I need you to design a precision gear reducer for the main joints of six-axis industrial robots. The robot builders we supply want a sealed unit that bolts between two castings and carries the arm by itself, and they'd take about 5,000 a year. The ratio is 105. The output must give 412 Nm at 15 r/min, 1,029 Nm when starting and 2,058 Nm in an emergency stop, from a motor rated at 5.2 Nm. The arm adds 1,666 Nm of tilt and 5.2 kN of thrust. They want lost motion within 1 arcmin, at least 900 Nm/arcmin in tilt, and 5,000 hours at the rating.

Keep it under 210 mm across, 85 mm long (not counting whatever reaches back to the motor) and 12 kg. The robot casting has a 160 H7 bore and sixteen M8 bolts evenly spaced on a 175 mm circle. Some customers mount from the other side, so we need that register front and back. The link takes a 135 h7 spigot and six M14 bolts: two opposite each other on an 85 mm circle, and four on a 98 mm circle, 35 degrees to either side of those. The motor sits on the joint's axis with its shaft shoulder 69 mm behind the casting's mounting face. Its shaft end is 19 x 40 to IEC 60072, with a 6 mm key and an M6 thread in the tip. Cables run outside the joint. Grease has to stay in at any attitude.

We're a gear and machining shop. We can grind rounds and flats but not profiles, and we have no taper reamers. I'd like it to cost us under €450 to make, bearings included.

**Design reasoning**

**What the joint asks for**

The emergency stop is 2,058/412 = 5 times the rating, so it sets static strength. The rating sets bearing life. One arcmin is 0.019 mm at a radius of 64 mm, so play near the output is the hardest problem for a shop that can't grind profiles.

**Design decisions**

1. **Put the slack where it is divided down.** A planetary set ending in a gear of 64 mm radius, with 0.06 mm of tooth play, would lose 0.06/64 rad = 3.2 arcmin there alone. A single cycloid stage of 105 needs 106 pins. On a 128 mm circle they would stand 3.8 mm apart, too close for stout pins, and the crank would run at the motor's 1,575 r/min. I choose two stages: a 15-tooth pinion drives 39-tooth gears, then 39-lobe discs run in 40 pins. The ratio is 1 + 39/15 x 40 = 105. The same 0.06 mm at the gears' 26 mm working radius is now divided by 40, and costs 0.2 arcmin.

2. **Two cranks, not three.** Each disc carries 206 Nm. Two cranks 72 mm apart take 206/0.072 = 2.9 kN each from its torque alone; three at the same radius would take 1.9 kN. But a third crank brings another shaft, gear, two tapered bearings and two roller cages, and leaves only 24 mm between neighbouring 38 mm cups for the carrier's posts. The cost aim decides for two. The price is a carrier that is softer in one direction.

3. **Discs and pins.** The pins are 6 mm rollers. The throw is 1.3 mm; at 1.6 mm the lobe curve would come to cusps, since 1.6 x 40 equals the 64 mm pin radius. Two identical discs run half a turn apart, so their side forces oppose each other. Each is 11.8 mm thick, and the pair has 0.4 mm of end play in the 24 mm between the main bearings' inner rings. They are 100Cr6, because rollers run directly in their bores.

4. **Lobes to be ground outside, grooves broached.** The model's lobes are milled to size before the press quench and keep its distortion. That adds about 1 arcmin, for 0.7 + 1 = 1.7 in all, and such lobes share load less evenly and wear sooner. So an outside shop has to profile-grind them after the quench, which isn't in the model yet. All 40 grooves are broached in one stroke. Pins graded in 0.002 mm steps from 5.960 to 6.000 mm take up the even part of the scatter. The grooves' own ovality and pitch error stay.

5. **Crank bearings with no play.** Play of 0.005 mm at 36 mm radius would be 0.5 arcmin at the output. So the tapered cups are pressed in, preloaded through ground shims, and their seats are finished with both carrier halves bolted together. Each throw is 27 mm with a 12 mm wide roller cage. At the worst crank angle in an emergency stop it carries about 24 kN against a static rating of 33 kN, a safety of about 1.35.

6. **Main bearings astride the pins.** Two angular contact bearings, 115 x 145 x 15, sit back to back with their ball rows 39 mm apart. At 40 degrees and a 65 mm ball radius their load lines meet the axis 39 + 2 x 65 x tan 40° = 148 mm apart. Turned face to face they would give only 70 mm. Tilt then puts 1,666/0.148 = 11.3 kN on each.

7. **A carrier in two halves.** The front half is forged in 42CrMo4 with two posts that pass through the discs. The windows clear them by 2 mm: the throw plus 0.7. Four M10 screws and two 8 mm dowels hold the rear plate. If friction gave nothing, half the peak torque would put 1,029/0.085 = 12.1 kN on each dowel, or 241 MPa in shear. The dowels are parallel, for want of taper reamers, and sit at unequal radii so the plate goes back only as it was bored. Pockets sink the screw heads and save mass.

8. **Housing.** A ductile iron ring carries the pins at the same height as its 24 mm flange, so pin load goes straight to the bolts. The 160 mm barrel leaves 7.5 mm of wall round the bearings, and 4.7 mm under the O-ring groove.

9. **Reaching the motor.** The pinion's hub goes over the shaft behind the unit, and a 22 mm body runs through 27 mm holes in the plate and discs. An M6 x 90 draw screw has its head sunk in the toothed end. The pinion shares 5.2 Nm between two gears: 5.2/2/0.010 = 260 N at each mesh.

10. **Keeping grease in.** A 135 x 154 lip seal runs on the output spigot, and an O-ring sits in the rear barrel. The link must carry its own ring round the spigot, since the gear pockets leave only 0.7 mm of flat at the output face's edge. The back is open to the casting, so the motor's side must be sealed too. There is no wiring or hose.

**Making the pieces**

- Pin housing: sand cast, turned, broached; seats ground true to the grooves.
- Output carrier and rear plate: forged, turned, milled; then reamed, bored and ground as a pair.
- Discs: forged blanks; lobes, windows and bores milled in one set-up; press-quenched; faces and bores ground. For the outside grinding, the lobes will need stock and be set from the bores.
- Cranks: 16MnCr5, turned about three axes, hobbed, case-hardened, ground. A flat on the rear end times spline and throws.
- Gears and pinion: 16MnCr5, turned, broached (the pinion's blind keyway is slotted), hobbed and case-hardened. Teeth stay unground.
- Washers and shims: blanked. The shims are ground to each unit's measured stack.
- Bought: all bearings, pins, seals, screws, dowels and retaining rings. The main bearings, the cranks' bearings and the lip seal are special sizes.

**Assembly and service**

1. Measure the stacks, grind the shims, and choose pin and roller grades.
2. With the carrier face down, press in the front cups and dowels, and press on the front main bearing. Add the housing and first disc.
3. Build each crank with cages, washers and pressed cones. Lower both in with their flats facing the same way.
4. Add the second disc, its timing hole opposite the first one's, then the 40 pins.
5. Build the rear plate with circlips, shims, cups and main bearing. Press it onto the dowels and tighten the screws while turning the cranks.
6. Turn the unit over. Fit the lip seal, lower snap rings, gears with timing marks alike, and upper snap rings.
7. Fit the O-ring and, on the motor's shaft, the pinion when the unit is mounted.

With the link and the front snap rings off, the gears come out through the front by their M6 jacking holes. The carrier halves stay a matched pair for life.

**Check against the brief**

- Ratio 105: met.
- 412 Nm for 5,000 hours: to be tested. The eight crank bearings together are estimated at about 6,000 hours, if the discs share evenly. The main bearings' life under tilt and thrust is still to be calculated.
- 1,029 Nm starting: to be tested for fatigue.
- 2,058 Nm: to be tested. The roller cages' static safety of about 1.35 also assumes even sharing.
- 5.2 Nm motor: to be tested. It needs 412/(5.2 x 105) = 75% efficiency.
- Thrust of 5.2 kN: to be tested together with the tilt. Without tilt or preload it would put 5,200/(36 x sin 40°) = 225 N on each ball of one bearing.
- Tilt of 1,666 Nm: to be tested on the special bearings.
- Lost motion of 1 arcmin: missed. The geometry gives about 0.7 and the milled lobes add about 1, so 1.7 as modelled. Grinding them would leave 1 - 0.7 = 0.3 arcmin for the errors of the ground lobes and the broached grooves together. At the lobes' lever of 1.3 x 39 = 51 mm that is 0.0044 mm over both flanks, and nothing yet shows that a broach places 40 grooves so closely. What it can hold has to be worked out, and from that the limit for the lobes, or whether the grooves must be ground too.
- Tilt stiffness of 900 Nm/arcmin: missed. I estimate 760 to 900 toward the posts, where one is pushed and the other pulled, and 470 to 590 toward the cranks, where the posts must bend. Both the posts and the main bearings must be made stiffer; how far has to be worked out, and thicker posts would weaken the discs by widening their windows.
- Size: met, 190 mm across (limit 210) and 76 mm long (limit 85).
- Mass under 12 kg: met, estimated at 9.3 to 10.1 kg with the pinion.
- Casting, link and motor interfaces: met on the rear register, with 160 h7 and 135 h7 spigots, sixteen 9 mm holes on 175 mm, M14 threads on 85 and 98 mm, and the motor's shoulder 21 + 48 = 69 mm back. Missed on the front one: the mounting face lies 24 mm further forward, so the motor's shoulder must stand 93 mm behind it, and the rear barrel needs a sealed cover. Those customers must be asked if they can provide both.
- Grease at any attitude: to be tested, with the link's ring fitted and the motor's side sealed. The sealed unit that the robot builders want is missed: by itself it is open at the back and the output face, so they must be asked to provide both seals.
- €450: not costed. Two cranks, one disc design used twice, one-stroke broaching and unground gear teeth serve it. The outside grinding of the lobes won't, and its price has to be set against the €450.

The model that follows still has the milled lobes and the softer carrier and bearings. Stiffer ones have to be drawn and proved, and the lobes' grinding and the grooves' accuracy settled, before the reducer can be released.

design.py (build123d, millimetres) builds the pieces and their assembly, and ends with product, the parts list, where each made piece names the folder of its shop programs. Its other words: bodies: what moves as one, the first standing still; joins: how the copies of a body hold; joints: a tree, each at 0 in the pose drawn; flexible: thin and springy; loops: pins that close a linkage; couples: gears, screws, belts and cables; order: each copy with the way it comes from, and how far; show: about six seconds of the product at work; stands: false if it is held, hung or bolted down; mounted: what a wall, door or bench holds; hosted: borne by the machine named in part_of; part_of: the larger machine; yearly: how many are made in a year; spec: the ratings, loads, sizes and flows of such a product; tolerances: datums, sizes and fits that matter, by piece.

FILE: design.py
"""Two-stage cycloidal (RV) joint reducer, 412 N m frame, ratio 105."""

import math

from build123d import *


# Heights are measured from the back of the rear plate, toward the output face.
LENGTH = 76
MID_Z = 33  # middle of the pin ring
EDGE = 0.5  # usual chamfer
LEAD_IN = 0.8  # chamfer where a bearing goes on
NOSE_R = 0.4  # inside corner of turned steps
RELIEF_W, RELIEF_DEPTH = 2, 0.3  # grinding relief at the main bearing seats
DRILL_ANGLE, REAM_STOCK, PAIR_REAM_STOCK, BROACH_STOCK = 140, 0.2, 0.4, 0.3

# First stage
MODULE, PRESSURE_ANGLE = 1.25, 20
# The shifts leave 0.06 of backlash at CRANK_R, of which the quench takes up about half. Contact ratio 1.21; tip lands 0.75 and 0.51
GEAR_TEETH, GEAR_SHIFT, GEAR_TIP_D, GEAR_W, GEAR_Z = 39, 1.21, 53.8, 7, 64.5
PINION_TEETH, PINION_SHIFT, PINION_TIP_D = 15, 0.9, 23
ROOT_ROUND = 0.3  # height of the rounded bottom of a tooth space
CRANK_R = 36
GEAR_HOLE_R, GEAR_HOLE_D = 16, 5
TIMING_CSK_D = 5.8  # marks one of the plain holes
JACK_THREAD, JACK_CSK_D = 6, 6.6
RING_SEAT_D, RING_SEAT_DEPTH = 22, 0.2
# Involute spline JIS D2001 15 x 10 x 1.25; a gear hob cuts the shaft's roots deeper than the standard's
SPLINE_MODULE, SPLINE_TEETH, SPLINE_SHIFT, SPLINE_TIP_D = 1.25, 10, 0.8, 14.75
SPLINE_BORE_D, SPLINE_MAJOR_D, SPLINE_PLAY = 12.5, 15, 0.005  # a push fit on the flanks
SNAP_D, SNAP_OUT_D, SNAP_T, SNAP_GAP, SNAP_GROOVE_W = 14.2, 17.7, 1.2, 2.5, 1.3  # snap ring SW 15 and its groove

# Second stage
PINS, PIN_D, PIN_L, PIN_CIRCLE_R = 40, 6, 23.8, 64
GROOVE_PLAY, GROOVE_LIP_R = 0.004, 0.3
LOBES = PINS - 1
THROW = 1.3
EQUIDISTANT_RELIEF, RADIAL_RELIEF = -0.04, -0.07  # with the grooves' play, 0.03 of gap at tips and roots and 0.003 on the flanks
DISC_T, DISC_GAP = 11.8, 0.1  # the discs run face to face between the main bearings' inner rings
DISC_Z = (MID_Z + DISC_GAP / 2, MID_Z - DISC_GAP / 2 - DISC_T)
DISC_EDGE = 0.3
DISC_MARK_R, DISC_MARK_ANGLE, DISC_MARK_D = 21, 60, 5  # timing hole
PASSAGE_D = 27  # the pinion's way through the rear plate and the discs
WINDOW_PLAY = 2  # round the posts: the throw and 0.7
RATIO = 1 + GEAR_TEETH / PINION_TEETH * PINS

# Bought bearings
MAIN_D, MAIN_OUT_D, MAIN_INNER_W, MAIN_OUTER_W = 115, 145, 15, 13
BALLS, BALL_D, BALL_CIRCLE_R = 36, 9.5, 65
MAIN_INNER_LAND_R, MAIN_OUTER_LAND_R = 63, 65.5
# By ISO 281 and ISO 76, a tapered bearing has C 26 and C0 27 kN, and a roller cage C 32 and C0 33 kN
TAPER_D, TAPER_OUT_D, TAPER_W, CONE_W, CUP_W = 15, 38, 15, 14, 12.5
TAPER_ROLLERS, TAPER_ROLLER_L, TAPER_APEX, CUP_ANGLE, CONE_ANGLE = 14, 11, 78, 13, 8.7
THROW_D, ROLLER_D, ROLLER_L, ROLLERS, CAGE_W = 27, 6.5, 10, 15, 12
DISC_BORE_D = THROW_D + 2 * ROLLER_D
RACE_PLAY = 0.01  # balls and rollers run preloaded, but are drawn this far off their races
PRESS, CONE_PRESS = 0.02, 0.015  # grip on the main inner rings, cups and dowels, and on the cones (m5)
CUP_SEAT_D = TAPER_OUT_D - PRESS  # the middle of ISO 286 N6
CRANK_BORE_POSITION = 0.015  # tolerance zone of the cups' seats and the discs' bores
HOUSING_SEAT_D = MAIN_OUT_D + 0.02  # the outer rings slide in, and the preload holds them

# Pin housing
FLANGE_D, FLANGE_Z0, FLANGE_Z1 = 190, 21, 45
BARREL_D, HOUSING_Z0, HOUSING_Z1 = 160, 8, 69  # 160 h7 spigot on both sides
BARREL_EDGE, BARREL_ROOT_R, MOUTH_EDGE, SPIGOT_EDGE = 0.7, 1, 0.3, 1
BOLTS, BOLT_R, BOLT_HOLE_D = 16, 87.5, 9  # ISO 273 for M8
PILOT_ANGLE, PILOT_D, PILOT_CSK_D, PILOT_CSK_ANGLE = -67.5, 5, 8, 60
RIB_W, RIB_BORE_D = 24, 127.6
RIB_Z0, RIB_Z1 = MID_Z - RIB_W / 2, MID_Z + RIB_W / 2
SEAL_D, SEAL_W, SEAL_Z = 154, 9.5, 59
SEAL_BAND_R0, SEAL_BAND_R1, SEAL_BAND_DEPTH = 71, 74, 0.3
SEAL_POCKETS, SEAL_POCKET_SPAN, SEAL_POCKET_DEPTH = 12, 7, 0.9
SEAL_WALL, SEAL_GRIP, SEAL_LIP_Z, GARTER_D = 2.2, 0.2, 3, 2  # the grip is ISO 6194's press allowance, a side
ORING_CORD, ORING_GROOVE_D, ORING_GROOVE_W, ORING_Z, ORING_EDGE = 3.5, 154.4, 4.8, 12, 0.2  # ISO 3601 piston groove

# Output carrier: cranks along x, posts along y
OUTPUT_D, OUTPUT_EDGE = 135, 1  # 135 h7 spigot
SHOULDER_Z = RIB_Z1 + MAIN_INNER_W
POST_H, POST_R0, POST_R1, POST_ANGLE, POST_CORNER_R = 26, 30, 52, 72, 6
POST_Z0, POST_Z1 = MID_Z - POST_H / 2, MID_Z + POST_H / 2
CENTRE_D, CENTRE_EDGE = 30, 1
PILOT_BORE_D, PILOT_BORE_Z, RECESS_D = 50, 72, 46
POCKET_D, POCKET_Z, POCKET_EDGE = 58, 63.5, 0.8
OUT_THREAD, OUT_PITCH, OUT_CSK_D = 14, 2, 15  # ISO 261 M14, for the driven link's bolts
OUT_THREAD_L, OUT_DRILL_L = 16, 20  # the threads end above the bearing seat's relief
OUT_MIDDLE_R, OUT_END_R, OUT_SPREAD = 42.5, 49, 35
FACE_DOWEL_R, FACE_DOWEL_D = 31, 6
FACE_DOWEL_L = 12
DIMPLE_R, DIMPLE_D = 62, 3.5
CUP_SHOULDER_D = 32  # behind the front cups

# Rear plate and what holds it
PLATE_D, PLATE_EDGE, SHIM_T = 122, 1, 1  # the shims are ground to preload the main bearings with 4.5 kN and each crank's with 0.8
PLATE_FLANGE_Z = RIB_Z0 - MAIN_INNER_W - SHIM_T
SCREW_D, SCREW_PITCH, SCREW_L, SCREW_HEAD_D, SCREW_KEY = 10, 1.5, 30, 16, 8
SCREW_R, SCREW_SPREAD, SCREW_Z = 41, 20, 11
HOLLOW_R0, HOLLOW_ANGLE = 19, 80  # pockets that sink the screw heads and lighten the plate
SCREW_HOLE_D = 11  # ISO 273 for M10
SCREW_THREAD_L, SCREW_DRILL_L = 24, 27
DOWEL_D, DOWEL_L = 8, 24
DOWEL_R = (41, 44)  # unequal, so that the plate goes back on only as it was bored
DOWEL_DEPTH, DOWEL_HOLE_L = 15, 17  # in the posts
CLIP_T, CLIP_GROOVE_D, CLIP_GROOVE_W, CLIP_BACK, CLIP_LUG = 1.5, 40, 1.6, 3.7, 5.5  # DIN 472 38 x 1.5
SHIM_PLAY, CRANK_SHIM_D = 0.4, 30

# Crankshaft
CAGE_PLAY = 0.2
THROW_END = CAGE_W + CAGE_PLAY
UNDERCUT_R, UNDERCUT_W, UNDERCUT_ANGLE = 1, 2, 15  # at the journals' shoulders, after DIN 509 form E
WASHER_D, WASHER_T = 33, 1  # it stops the cage's rim, and leaves over half of the rollers' room open to the grease
CONE_AT = THROW_END + WASHER_T
CRANK_Z0, CRANK_Z1 = 2, 74.5
FLAT_R, FLAT_L = 5, 3  # timing flat on the rear end
JOURNAL_Z1, SPLINE_Z0, CRANK_NECK_D = 58.5, 62, 11.2  # the neck is the spline cutter's run-out
CRANK_RELIEF_W, CRANK_RELIEF_DEPTH, CRANK_EDGE = 1.1, 0.2, 0.3
WASHER_BORE_D = 16.4  # its tumbled edge centres on the undercut's radius
UNDERCUT_FLOOR = UNDERCUT_W - CRANK_RELIEF_DEPTH / math.tan(math.radians(UNDERCUT_ANGLE))
THROW_NECK_D = THROW_D - 2 * (THROW + CRANK_RELIEF_DEPTH)
CENTRE_HOLE_D, CENTRE_HOLE_L, CENTRE_CSK_D = 2, 4, 4.25  # DIN 332 A2
SNAP_Z = (GEAR_Z - SNAP_T, GEAR_Z + GEAR_W - RING_SEAT_DEPTH)
SNAP_GROOVE_Z = (GEAR_Z - SNAP_GROOVE_W, SNAP_Z[1])
CUP_SHOULDER_Z = MID_Z + CONE_AT + TAPER_W
CRANK_SHIM_Z = MID_Z - CONE_AT - TAPER_W - SHIM_T
CLIP_Z = CRANK_SHIM_Z - CLIP_T

PINION_Z0, PINION_Z1, PINION_W = -48, 74, 12
PINION_NECK_D, PINION_NECK_Z, PINION_BODY_D, PINION_BODY_Z = 17.5, 46, 22, 42  # a neck for the hob's run-out
PINION_HUB_D, PINION_HUB_Z = 32, -4
PINION_CONE_Z = PINION_HUB_Z + (PINION_HUB_D - PINION_BODY_D) / 2
MOTOR_D, MOTOR_L, KEY_W, KEY_R = 19, 37, 6, 12.3  # IEC 60072 shaft end 19 x 40, DIN 6885 key 6 x 6
KEY_RELIEF_D, KEY_RELIEF_W = 25, 5  # the shaft's tip ends in this room, and its shoulder seats on the hub
DRAW_HOLE_D, DRAW_CBORE_D, DRAW_CBORE_L = 6.6, 11, 7  # the motor's draw screw, ISO 4762 M6 x 90, lies sunk in the toothed end
PINION_BORE_D, PINION_BORE_Z = 9, 34

CARRIER_ANGLE, SEAL_ANGLE = -52.9, 12
CRANK_ANGLE = -LOBES * CARRIER_ANGLE % 360  # where the lobes meet the pins
GEAR_INDEX = 3  # spline teeth from the front throw to the gear's timing hole: any number, but alike on both cranks
GEAR_ANGLE = (CRANK_ANGLE + GEAR_INDEX * 360 / SPLINE_TEETH) % 360
PINION_ANGLE = CARRIER_ANGLE - (GEAR_ANGLE - CARRIER_ANGLE - 180) * GEAR_TEETH / PINION_TEETH + 180 / PINION_TEETH
PIN_IN_ROOT = round(CRANK_ANGLE * PINS / 360) + 1  # the pin that the front throw points at
LIFT = -PINION_Z0

STANDING = (Align.CENTER, Align.CENTER, Align.MIN)


def polar(radius, angle):
    return radius * math.cos(math.radians(angle)), radius * math.sin(math.radians(angle))


CRANK_SPOTS = [(CRANK_R, 0), (-CRANK_R, 0)]
BOLT_SPOTS = [polar(BOLT_R, (k + 0.5) * 360 / BOLTS) for k in range(BOLTS)]
PILOT_SPOT = polar(BOLT_R, PILOT_ANGLE)
PIN_SPOTS = [polar(PIN_CIRCLE_R, k * 360 / PINS) for k in range(PINS)]
OUT_SPOTS = [polar(OUT_END_R if k else OUT_MIDDLE_R, side + k * OUT_SPREAD) for side in (90, 270) for k in (-1, 0, 1)]
SCREW_SPOTS = [polar(SCREW_R, side + k * SCREW_SPREAD) for side in (90, 270) for k in (-1, 1)]
DOWEL_SPOTS = [(0, DOWEL_R[0]), (0, -DOWEL_R[1])]
DISC_MARK_SPOT = polar(DISC_MARK_R, DISC_MARK_ANGLE)
GEAR_HOLE_SPOTS = [(GEAR_HOLE_R, 0), (-GEAR_HOLE_R, 0)]
JACK_SPOTS = [(0, GEAR_HOLE_R), (0, -GEAR_HOLE_R)]


def half_section(corners):
    """A sketch to revolve about z. Corners are (r, z), or (r, z, size) with a chamfer, or (r, z, -size) with a radius."""
    with BuildSketch() as sketch:
        with BuildLine():
            Polyline(*[c[:2] for c in corners], close=True)
        make_face()
        for r, z, size in (c for c in corners if len(c) == 3):
            corner = sketch.vertices().sort_by_distance((r, z, 0))[0]
            chamfer(corner, size) if size > 0 else fillet(corner, -size)
    return Plane.XZ * sketch.sketch


def point_length(d, angle=DRILL_ANGLE):
    return d / 2 / math.tan(math.radians(angle / 2))


def hole_tool(steps, mouth_d=0, mouth_angle=90, point=DRILL_ANGLE):
    """A blind hole from z = 0 down: (diameter, depth) steps, a countersunk mouth and the drill's point."""
    d = steps[0][0]
    corners = [(0, 0), (mouth_d / 2, 0), (d / 2, -point_length(mouth_d - d, mouth_angle))] if mouth_d else [(0, 0), (d / 2, 0)]
    for (d, depth), following in zip(steps, [*steps[1:], None]):
        corners += [(d / 2, -depth), (following[0] / 2, -depth) if following else (0, -depth - point_length(d, point))]
    with BuildPart() as tool:
        revolve(half_section(corners), Axis.Z)
    return tool.part


def turned(corners):
    """A turned body to add or cut."""
    with BuildPart() as body:
        revolve(half_section(corners), Axis.Z)
    return body.part


def flank(module, teeth, shift, r0, r1, thinning, steps=8):
    """(radius, half tooth angle) along an involute flank from r0 to r1."""
    alpha = math.radians(PRESSURE_ANGLE)
    base = module * teeth / 2 * math.cos(alpha)
    half = (math.pi / 2 + 2 * shift * math.tan(alpha) - thinning / module) / teeth + math.tan(alpha) - alpha
    r0 = max(r0, base)
    radii = [r0 + (r1 - r0) * (k / steps) ** 1.5 for k in range(steps + 1)]
    return [(r, math.degrees(half - math.tan(math.acos(base / r)) + math.acos(base / r))) for r in radii]


def toothed(module, teeth, shift, tip_d, thinning=0, root_d=None, root_round=0):
    """Outline of involute teeth, one of them on +x."""
    root = root_d / 2 if root_d else module * (teeth / 2 - 1.25 + shift)
    side = flank(module, teeth, shift, root + root_round, tip_d / 2, thinning)
    pitch, (r0, a0), (r1, a1) = 360 / teeth, side[0], side[-1]
    with BuildSketch() as sketch:
        with BuildLine():
            for at in (k * pitch for k in range(teeth)):
                Spline(*[polar(r, at - a) for r, a in side])
                ThreePointArc(polar(r1, at - a1), polar(r1, at), polar(r1, at + a1))
                Spline(*[polar(r, at + a) for r, a in reversed(side)])
                ThreePointArc(polar(r0, at + a0), polar(root, at + pitch / 2), polar(r0, at + pitch - a0))
        make_face()
    return sketch.sketch


def cycloid(t, offset=0):
    """A point of the disc's outline, or of a curve offset outside it; t runs from 0 to 1 over a lobe, root to root."""
    radius, a = PIN_CIRCLE_R + RADIAL_RELIEF, 2 * math.pi * t / LOBES
    centre = Vector(radius * math.cos(a) - THROW * math.cos(PINS * a), radius * math.sin(a) - THROW * math.sin(PINS * a))
    along = Vector(THROW * PINS * math.sin(PINS * a) - radius * math.sin(a), radius * math.cos(a) - THROW * PINS * math.cos(PINS * a)).normalized()
    return centre + Vector(-along.Y, along.X) * (PIN_D / 2 + EQUIDISTANT_RELIEF - offset)


def post_outline(grown=0, inside_r=POST_R0, angle=POST_ANGLE):
    """Section of the post on +y, of its window in a disc, or of the pocket behind it."""
    with BuildSketch() as sketch:
        Circle(POST_R1)
        Circle(inside_r, mode=Mode.SUBTRACT)
        Polygon((0, 0), polar(2 * POST_R1, 90 - angle / 2), polar(2 * POST_R1, 90 + angle / 2), align=None, mode=Mode.INTERSECT)
        fillet(sketch.vertices(), POST_CORNER_R)
        if grown:
            offset(amount=grown)
    return sketch.sketch


def pin_ring_outline():
    """The bore of the pin ring with its grooves, whose lips are rounded."""
    with BuildSketch() as sketch:
        Circle(RIB_BORE_D / 2)
        with Locations(*PIN_SPOTS):
            Circle((PIN_D + GROOVE_PLAY) / 2)
        fillet([v for v in sketch.vertices() if math.hypot(v.X, v.Y) < PIN_CIRCLE_R], GROOVE_LIP_R)
    return sketch.sketch


def make_pin_housing():
    seat, relief, barrel, groove = HOUSING_SEAT_D / 2, MAIN_OUT_D / 2 + RELIEF_DEPTH, BARREL_D / 2, ORING_GROOVE_D / 2
    rib = RIB_BORE_D / 2 - BROACH_STOCK
    with BuildPart() as housing:
        revolve(half_section([
            (seat, HOUSING_Z0, EDGE), (barrel, HOUSING_Z0, SPIGOT_EDGE),
            (barrel, ORING_Z, ORING_EDGE), (groove, ORING_Z), (groove, ORING_Z + ORING_GROOVE_W), (barrel, ORING_Z + ORING_GROOVE_W, ORING_EDGE),
            (barrel, FLANGE_Z0, -NOSE_R), (FLANGE_D / 2, FLANGE_Z0, EDGE), (FLANGE_D / 2, FLANGE_Z1, EDGE),
            (barrel, FLANGE_Z1, -BARREL_ROOT_R), (barrel, HOUSING_Z1, BARREL_EDGE),
            (SEAL_D / 2, HOUSING_Z1, MOUTH_EDGE), (SEAL_D / 2, SEAL_Z, -NOSE_R), (seat, SEAL_Z, EDGE),
            (seat, RIB_Z1 + RELIEF_W), (relief, RIB_Z1 + RELIEF_W), (relief, RIB_Z1), (rib, RIB_Z1),
            (rib, RIB_Z0), (relief, RIB_Z0), (relief, RIB_Z0 - RELIEF_W), (seat, RIB_Z0 - RELIEF_W)]), Axis.Z)
        with BuildSketch(Plane.XY.offset(RIB_Z0)):  # pin grooves, broached in one stroke instead of form-ground
            add(pin_ring_outline())
        extrude(amount=RIB_W, mode=Mode.SUBTRACT)
        with Locations(Plane.XY.offset(FLANGE_Z1)):
            with Locations(*BOLT_SPOTS):
                add(hole_tool([(BOLT_HOLE_D, FLANGE_Z1 - HOUSING_Z0)], BOLT_HOLE_D + 2 * EDGE), mode=Mode.SUBTRACT)
            with Locations(PILOT_SPOT):
                add(hole_tool([(PILOT_D, FLANGE_Z1 - HOUSING_Z0)], PILOT_CSK_D, PILOT_CSK_ANGLE), mode=Mode.SUBTRACT)
        with Locations((0, 0, FLANGE_Z0)):  # no burr stands on the mounting face
            for spots, d in ((BOLT_SPOTS, BOLT_HOLE_D), ([PILOT_SPOT], PILOT_D)):
                with Locations(*spots):
                    Cone(d / 2 + EDGE, 0, d / 2 + EDGE, align=STANDING, mode=Mode.SUBTRACT)
    return housing.part


def make_output_carrier():
    """Its dowel holes, cup seats and main bearing seat are finished as a pair with its own rear plate."""
    seat, relief, pocket = (MAIN_D + PRESS) / 2, MAIN_D / 2 - RELIEF_DEPTH, POCKET_D / 2
    cup, shoulder = CUP_SEAT_D / 2, CUP_SHOULDER_D / 2
    with BuildPart() as carrier:
        revolve(half_section([
            (CENTRE_D / 2, POST_Z1, EDGE), (seat, POST_Z1, LEAD_IN),
            (seat, SHOULDER_Z - RELIEF_W), (relief, SHOULDER_Z - RELIEF_W), (relief, SHOULDER_Z),
            (OUTPUT_D / 2, SHOULDER_Z, EDGE), (OUTPUT_D / 2, LENGTH, OUTPUT_EDGE),
            (PILOT_BORE_D / 2, LENGTH, EDGE), (PILOT_BORE_D / 2, PILOT_BORE_Z, -NOSE_R), (RECESS_D / 2, PILOT_BORE_Z, EDGE),
            (RECESS_D / 2, POCKET_Z, -NOSE_R), (CENTRE_D / 2, POCKET_Z, CENTRE_EDGE)]), Axis.Z)
        with BuildSketch(Plane.XY.offset(POST_Z0)):
            with PolarLocations(0, 2):
                add(post_outline())
        extrude(amount=POST_H)
        chamfer(carrier.edges().group_by(Axis.Z)[0], EDGE)
        with Locations(*CRANK_SPOTS):
            add(turned([(0, POCKET_Z), (pocket, POCKET_Z), (pocket, LENGTH - POCKET_EDGE), (pocket + POCKET_EDGE, LENGTH), (0, LENGTH)]), mode=Mode.SUBTRACT)
            add(turned([(0, POST_Z1), (cup + EDGE, POST_Z1), (cup, POST_Z1 + EDGE), (cup, CUP_SHOULDER_Z), (shoulder, CUP_SHOULDER_Z),
                        (shoulder, POCKET_Z - EDGE), (shoulder + EDGE, POCKET_Z), (0, POCKET_Z)]), mode=Mode.SUBTRACT)
        with Locations(Plane.XY.offset(LENGTH)):
            with Locations(*OUT_SPOTS):
                add(hole_tool([(OUT_THREAD, OUT_THREAD_L), (OUT_THREAD - OUT_PITCH, OUT_DRILL_L)], OUT_CSK_D), mode=Mode.SUBTRACT)
            with Locations((0, -FACE_DOWEL_R)):
                add(hole_tool([(FACE_DOWEL_D, FACE_DOWEL_L), (FACE_DOWEL_D - REAM_STOCK, FACE_DOWEL_L + 1)]), mode=Mode.SUBTRACT)
            with Locations((0, -DIMPLE_R)):
                add(turned([(0, 0), (DIMPLE_D / 2, 0), (0, -DIMPLE_D / 2)]), mode=Mode.SUBTRACT)
        with Locations((0, 0, POST_Z0)):
            with Locations(*SCREW_SPOTS):
                add(hole_tool([(SCREW_D, SCREW_THREAD_L), (SCREW_D - SCREW_PITCH, SCREW_DRILL_L)], SCREW_D + 2 * EDGE), rotation=(180, 0, 0), mode=Mode.SUBTRACT)
            with Locations(*DOWEL_SPOTS):
                add(hole_tool([(DOWEL_D - PRESS, DOWEL_DEPTH), (DOWEL_D - PAIR_REAM_STOCK, DOWEL_HOLE_L)], DOWEL_D + 2 * EDGE), rotation=(180, 0, 0), mode=Mode.SUBTRACT)
    return carrier.part


def make_rear_plate():
    seat, relief = (MAIN_D + PRESS) / 2, MAIN_D / 2 - RELIEF_DEPTH
    cup, groove = CUP_SEAT_D / 2, CLIP_GROOVE_D / 2
    with BuildPart() as plate:
        revolve(half_section([
            (PASSAGE_D / 2, 0, PLATE_EDGE), (PLATE_D / 2, 0, PLATE_EDGE), (PLATE_D / 2, PLATE_FLANGE_Z),
            (relief, PLATE_FLANGE_Z), (relief, PLATE_FLANGE_Z + RELIEF_W), (seat, PLATE_FLANGE_Z + RELIEF_W),
            (seat, POST_Z0, LEAD_IN), (PASSAGE_D / 2, POST_Z0, EDGE)]), Axis.Z)
        with Locations(*CRANK_SPOTS):
            add(turned([(0, 0), (cup + EDGE, 0), (cup, EDGE), (cup, CLIP_Z), (groove, CLIP_Z), (groove, CLIP_Z + CLIP_GROOVE_W), (cup, CLIP_Z + CLIP_GROOVE_W),
                        (cup, POST_Z0 - EDGE), (cup + EDGE, POST_Z0), (0, POST_Z0)]), mode=Mode.SUBTRACT)
        with BuildSketch():
            with PolarLocations(0, 2):
                add(post_outline(0, HOLLOW_R0, HOLLOW_ANGLE))
        extrude(amount=SCREW_Z, mode=Mode.SUBTRACT)
        chamfer(plate.edges(Select.LAST).group_by(Axis.Z)[0], EDGE)
        with Locations(*SCREW_SPOTS):
            Hole(SCREW_HOLE_D / 2)
        with Locations(Plane.XY.offset(POST_Z0)):
            with Locations(*DOWEL_SPOTS):
                add(hole_tool([(DOWEL_D - PRESS, POST_Z0)], DOWEL_D + 2 * EDGE), mode=Mode.SUBTRACT)
    return plate.part


def make_cycloid_disc():
    """Both discs are this piece, half a turn apart: their timing holes stand opposite each other."""
    # As drawn, the unit's lost motion is 0.7 arcmin. The lobes are finish-milled and press-quenched instead of profile-ground, which adds about 1
    steps = [0.5 - 0.5 * math.cos(math.pi * k / 24) for k in range(25)]
    with BuildPart() as disc:
        with BuildSketch():
            with BuildLine():
                for lobe in range(LOBES):
                    Spline(*[cycloid(lobe + t) for t in steps])
            make_face()
            Circle(PASSAGE_D / 2, mode=Mode.SUBTRACT)
            with Locations(DISC_MARK_SPOT):
                Circle(DISC_MARK_D / 2, mode=Mode.SUBTRACT)
            with PolarLocations(0, 2):
                add(post_outline(WINDOW_PLAY), mode=Mode.SUBTRACT)
        extrude(amount=DISC_T)
        r = DISC_BORE_D / 2
        with Locations(*CRANK_SPOTS):
            add(turned([(0, 0), (r + DISC_EDGE, 0), (r, DISC_EDGE), (r, DISC_T - DISC_EDGE), (r + DISC_EDGE, DISC_T), (0, DISC_T)]), mode=Mode.SUBTRACT)
    return disc.part


def make_crankshaft():
    """The timing flat, the front throw and a spline tooth point along +x."""
    # The hob's shallow flutes on the end of the front journal are left out
    journal, relief = (TAPER_D + CONE_PRESS) / 2, TAPER_D / 2 - CRANK_RELIEF_DEPTH
    tip, neck, throw = SPLINE_TIP_D / 2, CRANK_NECK_D / 2, THROW_D / 2
    rear, front = MID_Z - THROW_END, MID_Z + THROW_END
    grooves = [c for z in SNAP_GROOVE_Z for c in ((tip, z), (SNAP_D / 2, z), (SNAP_D / 2, z + SNAP_GROOVE_W), (tip, z + SNAP_GROOVE_W))]
    with BuildPart() as crank:
        revolve(half_section([
            (0, CRANK_Z0), (journal, CRANK_Z0, EDGE), (journal, rear - UNDERCUT_W), (relief, rear - UNDERCUT_FLOOR),
            (relief, rear, -UNDERCUT_R), (THROW_NECK_D / 2, rear), (THROW_NECK_D / 2, front), (relief, front, -UNDERCUT_R),
            (relief, front + UNDERCUT_FLOOR), (journal, front + UNDERCUT_W), (journal, JOURNAL_Z1, EDGE), (neck, JOURNAL_Z1),
            (neck, SPLINE_Z0), (tip, SPLINE_Z0), *grooves, (tip, CRANK_Z1, CRANK_EDGE), (0, CRANK_Z1)]), Axis.Z)
        with Locations((THROW, 0, MID_Z), Location((-THROW, 0, MID_Z), (180, 0, 0))):
            add(turned([(0, CRANK_RELIEF_W / 2), (throw, CRANK_RELIEF_W / 2), (throw, THROW_END, CRANK_EDGE), (0, THROW_END)]))
        with Locations((FLAT_R, 0, CRANK_Z0)):
            Box(TAPER_D, TAPER_D, FLAT_L, align=(Align.MIN, Align.CENTER, Align.MIN), mode=Mode.SUBTRACT)
        with BuildSketch(Plane.XY.offset(SPLINE_Z0)):
            Circle(SPLINE_TIP_D)
            add(toothed(SPLINE_MODULE, SPLINE_TEETH, SPLINE_SHIFT, SPLINE_MAJOR_D, SPLINE_PLAY), mode=Mode.SUBTRACT)
        extrude(amount=CRANK_Z1 - SPLINE_Z0, mode=Mode.SUBTRACT)
        with Locations((0, 0, CRANK_Z1), Location((0, 0, CRANK_Z0), (180, 0, 0))):
            add(hole_tool([(CENTRE_HOLE_D, CENTRE_HOLE_L)], CENTRE_CSK_D, 60), mode=Mode.SUBTRACT)
    return crank.part


def make_spur_gear():
    """A tooth, a spline space and the countersunk one of the plain holes lie on +x: the timing of both cranks."""
    with BuildPart() as gear:
        with BuildSketch():
            add(toothed(MODULE, GEAR_TEETH, GEAR_SHIFT, GEAR_TIP_D, root_round=ROOT_ROUND))
            add(toothed(SPLINE_MODULE, SPLINE_TEETH, SPLINE_SHIFT, SPLINE_MAJOR_D, root_d=SPLINE_BORE_D), mode=Mode.SUBTRACT)
            with Locations(*GEAR_HOLE_SPOTS):
                Circle(GEAR_HOLE_D / 2, mode=Mode.SUBTRACT)
        extrude(amount=GEAR_W)
        with Locations(Plane.XY.offset(GEAR_W)):
            Hole(RING_SEAT_D / 2, RING_SEAT_DEPTH)
            with Locations(*JACK_SPOTS):
                add(hole_tool([(JACK_THREAD, GEAR_W)], JACK_CSK_D), mode=Mode.SUBTRACT)
            with Locations(GEAR_HOLE_SPOTS[0]):
                add(hole_tool([(GEAR_HOLE_D, GEAR_W)], TIMING_CSK_D), mode=Mode.SUBTRACT)
        Cone(SPLINE_BORE_D / 2 + EDGE, 0, SPLINE_BORE_D / 2 + EDGE, align=STANDING, mode=Mode.SUBTRACT)  # lead-in of the spline
    return gear.part


def make_input_pinion():
    bore, relief_z, teeth_z = MOTOR_D / 2, PINION_Z0 + MOTOR_L, PINION_Z1 - PINION_W
    floor_z, head_z = relief_z + KEY_RELIEF_W, PINION_Z1 - DRAW_CBORE_L
    with BuildPart() as pinion:
        revolve(half_section([
            (bore, PINION_Z0, EDGE), (PINION_HUB_D / 2, PINION_Z0, EDGE), (PINION_HUB_D / 2, PINION_HUB_Z), (PINION_BODY_D / 2, PINION_CONE_Z),
            (PINION_BODY_D / 2, PINION_BODY_Z), (PINION_NECK_D / 2, PINION_NECK_Z), (PINION_NECK_D / 2, teeth_z), (PINION_TIP_D / 2, teeth_z),
            (PINION_TIP_D / 2, PINION_Z1, LEAD_IN), (DRAW_CBORE_D / 2, PINION_Z1, EDGE), (DRAW_CBORE_D / 2, head_z), (DRAW_HOLE_D / 2, head_z),
            (DRAW_HOLE_D / 2, PINION_BORE_Z), (PINION_BORE_D / 2, PINION_BORE_Z), (PINION_BORE_D / 2, floor_z),
            (KEY_RELIEF_D / 2, floor_z), (KEY_RELIEF_D / 2, relief_z), (bore, relief_z)]), Axis.Z)
        with BuildSketch(Plane.XY.offset(teeth_z)):
            Circle(PINION_TIP_D)
            add(toothed(MODULE, PINION_TEETH, PINION_SHIFT, PINION_TIP_D + 0.2, root_round=ROOT_ROUND), mode=Mode.SUBTRACT)
        extrude(amount=PINION_W, mode=Mode.SUBTRACT)
        with BuildSketch(Plane.XY.offset(PINION_Z0)):
            Rectangle(KEY_R, KEY_W, align=(Align.MIN, Align.CENTER))
        extrude(amount=MOTOR_L, mode=Mode.SUBTRACT)
    return pinion.part


def flat_ring(outside_d, inside_d, thickness):
    with BuildPart() as ring:
        with BuildSketch():
            Circle(outside_d / 2)
            Circle(inside_d / 2, mode=Mode.SUBTRACT)
        extrude(amount=thickness)
    return ring.part


def make_crank_washer():
    return flat_ring(WASHER_D, WASHER_BORE_D, WASHER_T)


def make_crank_shim():
    return flat_ring(TAPER_OUT_D - SHIM_PLAY, CRANK_SHIM_D, SHIM_T)


def make_main_shim():
    return flat_ring(PLATE_D, MAIN_D + SHIM_PLAY, SHIM_T)


def make_ring_pin():
    with BuildPart() as pin:
        Cylinder(PIN_D / 2, PIN_L, align=STANDING)
        chamfer(pin.edges().filter_by(GeomType.CIRCLE), CRANK_EDGE)
    return pin.part


def main_race(corners):
    """A ring of the main bearing: its section less the balls' track. z = 0 faces the pins."""
    with BuildPart() as ring:
        revolve(half_section(corners), Axis.Z)
        with Locations((0, 0, MAIN_INNER_W / 2)):
            Torus(BALL_CIRCLE_R, BALL_D / 2 + RACE_PLAY, mode=Mode.SUBTRACT)
    return ring.part


def make_main_outer_ring():
    low, mid = BALL_CIRCLE_R + BALL_D / 2 - 0.2, MAIN_INNER_W / 2
    return main_race([(MAIN_OUTER_LAND_R, 0), (MAIN_OUT_D / 2, 0, EDGE), (MAIN_OUT_D / 2, MAIN_OUTER_W, EDGE), (low, MAIN_OUTER_W), (low, mid), (MAIN_OUTER_LAND_R, mid)])


def make_main_inner_ring():
    low, mid = BALL_CIRCLE_R - BALL_D / 2 + 0.2, MAIN_INNER_W / 2
    return main_race([(MAIN_D / 2, 0, EDGE), (low, 0), (low, mid), (MAIN_INNER_LAND_R, mid), (MAIN_INNER_LAND_R, MAIN_INNER_W), (MAIN_D / 2, MAIN_INNER_W, EDGE)])


def make_main_balls():
    """The balls with their cage."""
    inside, outside, rim = MAIN_INNER_LAND_R + 0.6, MAIN_OUTER_LAND_R - 0.4, 1.6
    with BuildPart() as balls:
        revolve(half_section([(inside, rim), (outside, rim), (outside, MAIN_INNER_W - rim), (inside, MAIN_INNER_W - rim)]), Axis.Z)
        with Locations((0, 0, MAIN_INNER_W / 2)):
            with PolarLocations(BALL_CIRCLE_R, BALLS):
                Sphere(BALL_D / 2, rotation=(0, 90, 0))
    return balls.part


def on_cone(angle, z):
    """Where a line through the tapered bearing's apex passes height z."""
    return (TAPER_APEX - z) * math.tan(math.radians(angle)), z


def make_taper_cup():
    z0 = TAPER_W - CUP_W
    with BuildPart() as cup:
        revolve(half_section([on_cone(CUP_ANGLE, z0), (TAPER_OUT_D / 2, z0, CRANK_EDGE), (TAPER_OUT_D / 2, TAPER_W, EDGE), on_cone(CUP_ANGLE, TAPER_W)]), Axis.Z)
    return cup.part


def make_taper_cone():
    """The cone with its rollers and cage; z = 0 is its back face."""
    lean, half = (CUP_ANGLE + CONE_ANGLE) / 2, math.tan(math.radians(CUP_ANGLE - CONE_ANGLE) / 2)
    rib, rib_z, lip, lip_z = 13.3, 2.3, 10.8, 12.9
    far = TAPER_APEX - 1.3
    near = far - TAPER_ROLLER_L
    roller = turned([(0, -far), (far * half - RACE_PLAY, -far), (near * half - RACE_PLAY, -near), (0, -near)])
    with BuildPart() as cone:
        revolve(half_section([(TAPER_D / 2, 0, EDGE), (rib, 0), (rib, rib_z), on_cone(CONE_ANGLE + 0.1, rib_z), on_cone(CONE_ANGLE + 0.1, lip_z),
                              (lip, lip_z), (lip, CONE_W), (TAPER_D / 2, CONE_W, EDGE)]), Axis.Z)
        revolve(half_section([on_cone(lean + 0.3, 1.8), on_cone(lean + 0.9, 1.8), on_cone(lean + 0.9, TAPER_W - EDGE), on_cone(lean + 0.3, TAPER_W - EDGE)]), Axis.Z)
        with PolarLocations(0, TAPER_ROLLERS):
            with Locations(Location((0, 0, TAPER_APEX), (0, -lean, 0))):
                add(roller)
    return cone.part


def make_roller_cage():
    """Bars outside the pitch circle, between two rims that are turned inward."""
    pitch_r, rim_t = (THROW_D + ROLLER_D) / 2, (CAGE_W - ROLLER_L) / 2 - 0.1
    rim, inside, outside = pitch_r - 2, pitch_r + 1, pitch_r + 2
    with BuildPart() as cage:
        revolve(half_section([(rim, 0), (outside, 0), (outside, CAGE_W), (rim, CAGE_W), (rim, CAGE_W - rim_t), (inside, CAGE_W - rim_t), (inside, rim_t), (rim, rim_t)]), Axis.Z)
        with Locations((0, 0, CAGE_W / 2)):
            with PolarLocations(pitch_r, ROLLERS):
                Cylinder(ROLLER_D / 2 - RACE_PLAY, ROLLER_L)
    return cage.part


def make_circlip():
    """As it sits in its groove."""
    outside, gap, eye = CLIP_GROOVE_D / 2, 12, 2.5
    with BuildPart() as clip:
        with BuildSketch():
            Circle(outside)
            with Locations((0.7, 0)):
                Circle(outside - CLIP_BACK + 0.7, mode=Mode.SUBTRACT)
            lugs = [polar(outside - CLIP_LUG / 2 - 0.3, side * (gap + 8)) for side in (1, -1)]
            with Locations(*lugs):
                Circle(CLIP_LUG / 2 - 0.3)
                Circle(eye / 2, mode=Mode.SUBTRACT)
            Polygon((0, 0), polar(2 * outside, -gap), polar(2 * outside, gap), align=None, mode=Mode.SUBTRACT)
        extrude(amount=CLIP_T)
    return clip.part


def make_snap_ring():
    with BuildPart() as ring:
        with BuildSketch():
            Circle(SNAP_OUT_D / 2)
            Circle(SNAP_D / 2, mode=Mode.SUBTRACT)
            Rectangle(SNAP_GAP, SNAP_OUT_D, align=(Align.CENTER, Align.MIN), mode=Mode.SUBTRACT)
        extrude(amount=SNAP_T)
    return ring.part


def make_lip_seal():
    """Rubber-covered case, sealing lip with garter spring, dust lip, and a band with shallow pockets in the outer face."""
    outside, shaft, top, band = SEAL_D / 2 + SEAL_GRIP, OUTPUT_D / 2, SEAL_W, SEAL_W - SEAL_BAND_DEPTH
    case = [(outside - SEAL_WALL, top - SEAL_WALL), (outside - SEAL_WALL, 0), (outside, 0, LEAD_IN), (outside, top, LEAD_IN),
            (SEAL_BAND_R1, top), (SEAL_BAND_R1, band), (SEAL_BAND_R0, band), (SEAL_BAND_R0, top)]
    dust_lip = [(1.8, top), (1.4, top - 0.7), (0.6, top), (0, top), (0, top - 0.5), (1.2, top - 2.5)]
    sealing_lip = [(-SEAL_GRIP, SEAL_LIP_Z), (1, 1.5), (3, 1.5), (3, 2.2), (2, SEAL_LIP_Z), (2.6, top - SEAL_WALL)]
    with BuildPart() as seal:
        revolve(half_section(case + [(shaft + off, z) for off, z in dust_lip + sealing_lip]), Axis.Z)
        with Locations((0, 0, SEAL_LIP_Z + SEAL_GRIP)):
            Torus(shaft + 1.8 + GARTER_D / 2, GARTER_D / 2)
        with BuildSketch(Plane.XY.offset(top)):
            with PolarLocations(0, SEAL_POCKETS, 180 / SEAL_POCKETS):
                Polygon((0, 0), polar(SEAL_D, -SEAL_POCKET_SPAN / 2), polar(SEAL_D, SEAL_POCKET_SPAN / 2), align=None)
            Circle(SEAL_BAND_R0, mode=Mode.SUBTRACT)
            Circle(SEAL_BAND_R1, mode=Mode.INTERSECT)
        extrude(amount=-SEAL_POCKET_DEPTH, mode=Mode.SUBTRACT)
    return seal.part


def make_o_ring():
    """Stretched onto the floor of its groove."""
    with BuildPart() as ring:
        Torus((ORING_GROOVE_D + ORING_CORD) / 2, ORING_CORD / 2)
    return ring.part


def make_carrier_screw():
    with BuildPart() as screw:
        revolve(half_section([(0, -SCREW_L), (SCREW_D / 2, -SCREW_L, 0.6), (SCREW_D / 2, 0), (SCREW_HEAD_D / 2, 0), (SCREW_HEAD_D / 2, SCREW_D, 1), (0, SCREW_D)]), Axis.Z)
        with BuildSketch(Plane.XY.offset(SCREW_D)):
            RegularPolygon(SCREW_KEY / 2, 6, major_radius=False)
        extrude(amount=-5.5, mode=Mode.SUBTRACT)
    return screw.part


def make_dowel():
    with BuildPart() as dowel:
        Cylinder(DOWEL_D / 2, DOWEL_L, align=STANDING)
        chamfer(dowel.edges().filter_by(GeomType.CIRCLE), 0.6)
    return dowel.part


ON_HOUSING = Location((0, 0, LIFT))
ON_CARRIER = ON_HOUSING * Rot(0, 0, CARRIER_ANGLE)
ON_BORES = [ON_CARRIER * Pos(*spot) for spot in CRANK_SPOTS]
ON_CRANKS = [Location(bore.position, (0, 0, CRANK_ANGLE)) for bore in ON_BORES]
ON_GEARS = [Location(bore.position, (0, 0, GEAR_ANGLE)) for bore in ON_BORES]
THROWS = [Pos(side * THROW, 0, z) for side, z in zip((1, -1), DISC_Z)]
ON_DISCS = [Location((ON_HOUSING * Rot(0, 0, CRANK_ANGLE) * throw).position, (0, 0, CARRIER_ANGLE + turn)) for throw, turn in zip(THROWS, (0, 180))]


def both_sides(distance):
    """In front of the pin ring, and turned over behind it."""
    return [Pos(0, 0, MID_Z + distance), Pos(0, 0, MID_Z - distance) * Rot(180, 0, 0)]

if __name__ == "__main__":
    pin, disc, crank, gear = make_ring_pin(), make_cycloid_disc(), make_crankshaft(), make_spur_gear()
    outer, inner, balls = make_main_outer_ring(), make_main_inner_ring(), make_main_balls()
    cup, cone, cage, washer, shim = make_taper_cup(), make_taper_cone(), make_roller_cage(), make_crank_washer(), make_crank_shim()
    clip, snap, screw, dowel = make_circlip(), make_snap_ring(), make_carrier_screw(), make_dowel()
    assembly = Compound(children=[
        ON_HOUSING * make_pin_housing(),  # Pin housing-1
        ON_CARRIER * make_output_carrier(),  # Output carrier-1
        ON_CARRIER * make_rear_plate(),  # Rear plate-1
        *[place * disc for place in ON_DISCS],  # Cycloid disc
        *[place * crank for place in ON_CRANKS],  # Crankshaft
        *[place * Pos(0, 0, GEAR_Z) * gear for place in ON_GEARS],  # Spur gear
        ON_HOUSING * Rot(0, 0, PINION_ANGLE) * make_input_pinion(),  # Input pinion-1
        *[ON_HOUSING * Pos(x, y, MID_Z - PIN_L / 2) * pin for x, y in PIN_SPOTS],  # Ring pin
        *[ON_HOUSING * side * outer for side in both_sides(RIB_W / 2)],  # Main bearing outer ring
        *[ON_CARRIER * side * inner for side in both_sides(RIB_W / 2)],  # Main bearing inner ring
        *[ON_CARRIER * side * balls for side in both_sides(RIB_W / 2)],  # Main bearing balls
        ON_CARRIER * Pos(0, 0, PLATE_FLANGE_Z) * make_main_shim(),  # Main shim-1
        *[place * side * cup for place in ON_BORES for side in both_sides(CONE_AT)],  # Taper bearing cup
        *[place * side * cone for place in ON_CRANKS for side in both_sides(CONE_AT)],  # Taper bearing cone
        *[place * Pos(throw.position.X, 0) * side * cage for place in ON_CRANKS for throw, side in zip(THROWS, both_sides(CAGE_PLAY / 2))],  # Roller cage
        *[place * side * washer for place in ON_CRANKS for side in both_sides(THROW_END)],  # Crank washer
        *[place * Pos(0, 0, CRANK_SHIM_Z) * shim for place in ON_BORES],  # Crank shim
        *[place * Pos(0, 0, CLIP_Z) * Rot(0, 0, 90) * clip for place in ON_BORES],  # Circlip
        *[place * Pos(0, 0, z) * snap for place in ON_GEARS for z in SNAP_Z],  # Snap ring
        *[ON_CARRIER * Pos(x, y, SCREW_Z) * Rot(180, 0, 0) * screw for x, y in SCREW_SPOTS],  # Carrier screw
        *[ON_CARRIER * Pos(x, y, POST_Z0 + DOWEL_DEPTH - DOWEL_L) * dowel for x, y in DOWEL_SPOTS],  # Dowel
        ON_HOUSING * Pos(0, 0, SEAL_Z) * Rot(0, 0, SEAL_ANGLE) * make_lip_seal(),  # Lip seal-1
        ON_HOUSING * Pos(0, 0, ORING_Z + ORING_GROOVE_W / 2) * make_o_ring(),  # O-ring-1
    ])


def copies(piece, *numbers):
    return [f"{piece}-{n}" for n in numbers]


def main_bearing(n):
    return [f"Main bearing {part}-{n}" for part in ("inner ring", "balls", "outer ring")]


def crank_body(n):
    both = (2 * n - 1, 2 * n)
    return [f"Crankshaft-{n}", f"Spur gear-{n}", *(c for piece in ("Taper bearing cone", "Roller cage", "Crank washer", "Snap ring") for c in copies(piece, *both))]


def put(names, way, travel):
    return {"put": names, "from": way, "travel": travel}


def crank_group(n):
    """Each end is built pointing up, and its pressed cone then keeps cage and washer on."""
    ends = ((2 * n - 1, UP), (2 * n, DOWN))
    return {"group": f"crank {n}", "steps": [{"put": [f"Crankshaft-{n}"]}, *(put([f"{piece}-{end}"], way, 45) for end, way in ends for piece in ("Roller cage", "Crank washer", "Taper bearing cone"))]}


# Ratings at 15 r/min of the output. The unit is sold without motor, brake or encoder, and has no wiring.
RATED_NM, INPUT_NM, STARTING_NM = 412, 5.2, 1029  # at the rating, the cranks' eight bearings together have an L10 of 6,000 hours
MOMENTARY_NM = 2058  # for emergency stops only: static safety is then 1.35 on the roller cages and 1.5 on the tapered bearings
TILT_NM, TILT_ARM, THRUST_N = 1666, 200, 5200
UP, DOWN = [0, 0, 1], [0, 0, -1]
MAIN_BEARING = "angular contact ball bearing 115x145x15, 40 degrees"  # this, the cranks' bearings and the lip seal are special sizes for such reducers
TAPER_BEARING = "tapered roller bearing 15x38x15"

product = {
    "name": "RV robot joint reducer ratio 105",
    "yearly": 5000,
    "part_of": "industrial robot joint with its servo motor",
    "stands": False,
    "mounted": ["Pin housing-1"],
    "pieces": {
        "Pin housing": {"folder": "pin_housing", "material": "ductile iron", "finish": "steel"},
        "Output carrier": {"folder": "output_carrier", "material": "alloy steel 42CrMo4", "finish": "steel"},
        "Rear plate": {"folder": "rear_plate", "material": "alloy steel 42CrMo4", "finish": "steel"},
        "Cycloid disc": {"folder": "cycloid_disc", "material": "bearing steel 100Cr6", "finish": "steel"},
        "Crankshaft": {"folder": "crankshaft", "material": "case-hardening steel 16MnCr5", "finish": "steel"},
        "Spur gear": {"folder": "spur_gear", "material": "case-hardening steel 16MnCr5", "finish": "steel"},
        "Input pinion": {"folder": "input_pinion", "material": "case-hardening steel 16MnCr5", "finish": "steel"},
        "Crank washer": {"folder": "crank_washer", "material": "spring steel", "finish": "steel"},
        "Crank shim": {"folder": "crank_shim", "material": "steel C45", "finish": "steel"},
        "Main shim": {"folder": "main_shim", "material": "steel C45", "finish": "steel"},
        # The pins come in grades of 0.002 from 5.960 to 6.000, and each unit takes the largest with which it turns freely; all are drawn at 6
        "Ring pin": {"bought": "needle roller 6x23.8, hardened, lapped and graded", "material": "bearing steel 100Cr6", "finish": "steel"},
        "Main bearing outer ring": {"bought": MAIN_BEARING, "material": "bearing steel 100Cr6", "finish": "steel"},
        "Main bearing inner ring": {"bought": MAIN_BEARING, "material": "bearing steel 100Cr6", "finish": "steel"},
        "Main bearing balls": {"bought": MAIN_BEARING, "material": "bearing steel 100Cr6", "finish": "steel", "grams": 132},  # one piece with their polyamide cage
        "Taper bearing cup": {"bought": TAPER_BEARING, "material": "bearing steel 100Cr6", "finish": "steel"},
        "Taper bearing cone": {"bought": TAPER_BEARING, "material": "bearing steel 100Cr6", "finish": "steel"},
        # The cages' rollers come in grades of 0.002, chosen for 0 to 0.002 of grip between each throw and its bore
        "Roller cage": {"bought": "needle roller and cage bearing K27x40x12", "material": "bearing steel 100Cr6", "finish": "steel"},
        "Circlip": {"bought": "circlip DIN 472 38x1.5", "material": "spring steel", "finish": "blackened steel", "flexible": True},
        "Snap ring": {"bought": "snap ring SW 15 for a shaft, 14.2x17.7x1.2", "material": "spring steel", "finish": "blackened steel", "flexible": True},
        "Carrier screw": {"bought": "ISO4762 M10x30", "finish": "blackened steel"},  # class 12.9, tightened to 70 N m on thread locker
        "Dowel": {"bought": "ISO2338 8x24"},  # the hardened kind, ISO 8734
        "Lip seal": {"bought": "radial shaft seal 135x154x9.5 NBR, with dust lip", "material": "rubber NBR", "finish": "black rubber", "grams": 60},
        "O-ring": {"bought": "O-ring 152x3.5 NBR", "material": "rubber NBR", "finish": "black rubber"},
    },
    "bodies": {
        "housing": ["Pin housing-1"],
        "carrier": ["Output carrier-1", "Rear plate-1", "Main shim-1", *copies("Main bearing inner ring", 1, 2), *copies("Main bearing balls", 1, 2),
                    *copies("Taper bearing cup", 1, 2, 3, 4), *copies("Crank shim", 1, 2), *copies("Circlip", 1, 2),
                    *copies("Carrier screw", 1, 2, 3, 4), *copies("Dowel", 1, 2)],
        "crank 1": crank_body(1),
        "crank 2": crank_body(2),
        "front disc": ["Cycloid disc-1"],
        "rear disc": ["Cycloid disc-2"],
        "pinion": ["Input pinion-1"],
    },
    "joins": [
        ["Main bearing inner ring-1", "Output carrier-1", "press"],
        ["Main bearing inner ring-2", "Rear plate-1", "press"],
        ["Lip seal-1", "Pin housing-1", "press"],
        *[[f"Dowel-{n}", half, "press"] for n in (1, 2) for half in ("Output carrier-1", "Rear plate-1")],
        *[[f"Taper bearing cup-{n}", "Output carrier-1" if n % 2 else "Rear plate-1", "press"] for n in (1, 2, 3, 4)],
        *[[f"Taper bearing cone-{n}", f"Crankshaft-{(n + 1) // 2}", "press"] for n in (1, 2, 3, 4)],
        *[[f"Snap ring-{n}", f"Crankshaft-{(n + 1) // 2}", "snap"] for n in (1, 2, 3, 4)],
        *[[f"Circlip-{n}", "Rear plate-1", "snap"] for n in (1, 2)],
    ],
    "joints": [
        {"name": "input", "type": "hinge", "on": "housing", "moves": "pinion", "at": [0, 0, LIFT], "axis": UP, "hosted": True},
        {"name": "output", "type": "hinge", "on": "housing", "moves": "carrier", "at": [0, 0, LIFT + MID_Z], "axis": UP},
        *[{"name": f"crank {n}", "type": "hinge", "on": "carrier", "moves": f"crank {n}", "at": (place * Pos(0, 0, MID_Z)).position, "axis": UP}
          for n, place in enumerate(ON_CRANKS, 1)],
        *[{"name": name, "type": "hinge", "on": "crank 1", "moves": name, "at": (ON_CRANKS[0] * throw * Pos(0, 0, DISC_T / 2)).position, "axis": UP}
          for name, throw in zip(("front disc", "rear disc"), THROWS)],
    ],
    "loops": [{"between": [name, "crank 2"], "at": (ON_CRANKS[1] * throw * Pos(0, 0, DISC_T / 2)).position, "axis": UP}
              for name, throw in zip(("front disc", "rear disc"), THROWS)],
    "couples": [
        *[{"follows": f"crank {n}", "drive": "input", "ratio": -PINS / RATIO, "between": [f"Spur gear-{n}", "Input pinion-1"]} for n in (1, 2)],
        {"follows": "output", "drive": "crank 1", "ratio": -1 / PINS, "between": [f"Ring pin-{PIN_IN_ROOT}", "Cycloid disc-1"]},
    ],
    # The carrier lies face down until its screws are tight, so each piece rests on the one before.
    # The cranks' bearings are packed with grease as they go on; the rest is filled on the robot.
    "order": [
        {"put": ["Output carrier-1"]},
        put(copies("Taper bearing cup", 1, 3), DOWN, 45),
        put(copies("Dowel", 1, 2), DOWN, 20),
        put(main_bearing(1), DOWN, 55),
        put(["Pin housing-1"], DOWN, 65),
        put(["Cycloid disc-1"], DOWN, 45),
        crank_group(1),
        put(["@crank 1"], DOWN, 75),
        crank_group(2),
        put(["@crank 2"], DOWN, 75),  # both timing flats face the same way
        put(["Cycloid disc-2"], DOWN, 40),  # its timing hole opposite the first disc's
        put(copies("Ring pin", *range(1, PINS + 1)), DOWN, 45),
        {"group": "rear half", "steps": [
            {"put": ["Rear plate-1"]},
            put(copies("Circlip", 1, 2), DOWN, 15),
            put(copies("Crank shim", 1, 2), UP, 25),
            put(copies("Taper bearing cup", 2, 4), UP, 25),
            put(["Main shim-1"], UP, 20),
            put(main_bearing(2), UP, 20)]},
        put(["@rear half"], DOWN, 25),  # pressed onto the dowels
        put(copies("Carrier screw", 1, 2, 3, 4), DOWN, 45),  # they set the preloads, while the cranks are turned to seat their rollers
        put(["Lip seal-1"], UP, 20),
        put(copies("Snap ring", 1, 3), UP, 15),
        put(copies("Spur gear", 1, 2), UP, 15),  # both countersunk timing holes point the same way, or the pinion won't enter
        put(copies("Snap ring", 2, 4), UP, 10),
        put(["O-ring-1"], DOWN, 20),
        put(["Input pinion-1"], DOWN, 85),  # this and the O-ring are fitted when the unit is mounted
    ],
    "tolerances": {
        **{half: {"features": [{"at": [x, y, z], "size": "JS6", "position": CRANK_BORE_POSITION} for x, y in CRANK_SPOTS]}
           for half, z in (("Output carrier", CUP_SHOULDER_Z - CUP_W / 2), ("Rear plate", POST_Z0 - CUP_W / 2))},
        "Cycloid disc": {"features": [{"at": [x, y, DISC_T / 2], "size": "H5", "position": CRANK_BORE_POSITION} for x, y in CRANK_SPOTS]},
        "together": [["Output carrier", "Rear plate"]],
    },
    "show": [{"move": {"input": 6 * RATIO}, "seconds": 2, "steady": True}, {"move": {"input": 180 * RATIO}, "seconds": 3}, {"move": {"input": 135 * RATIO}, "seconds": 1.5}],
    "spec": {
        "grams": 9300,
        "size": [FLANGE_D, FLANGE_D, LENGTH + LIFT],
        "mates": [["Pin housing-1", f"PCD {2 * BOLT_R:g}"], ["Output carrier-1", f"M{OUT_THREAD}"]],
        "work": [{"drive": "input", "by": "motor", "out": "output", "travel": 360 / RATIO, "newtons": RATED_NM * 1000, "rated": INPUT_NM * 1000}],
        "loads": [*[{"joint": "output", "newton_metres": torque} for torque in (RATED_NM, STARTING_NM, MOMENTARY_NM)],
                  {"on": "Output carrier-1", "newtons": THRUST_N, "way": DOWN},
                  {"on": "Output carrier-1", "newtons": TILT_NM * 1000 / TILT_ARM, "way": [1, 0, 0], "at": [0, 0, LIFT + MID_Z + TILT_ARM]}],
    },
}
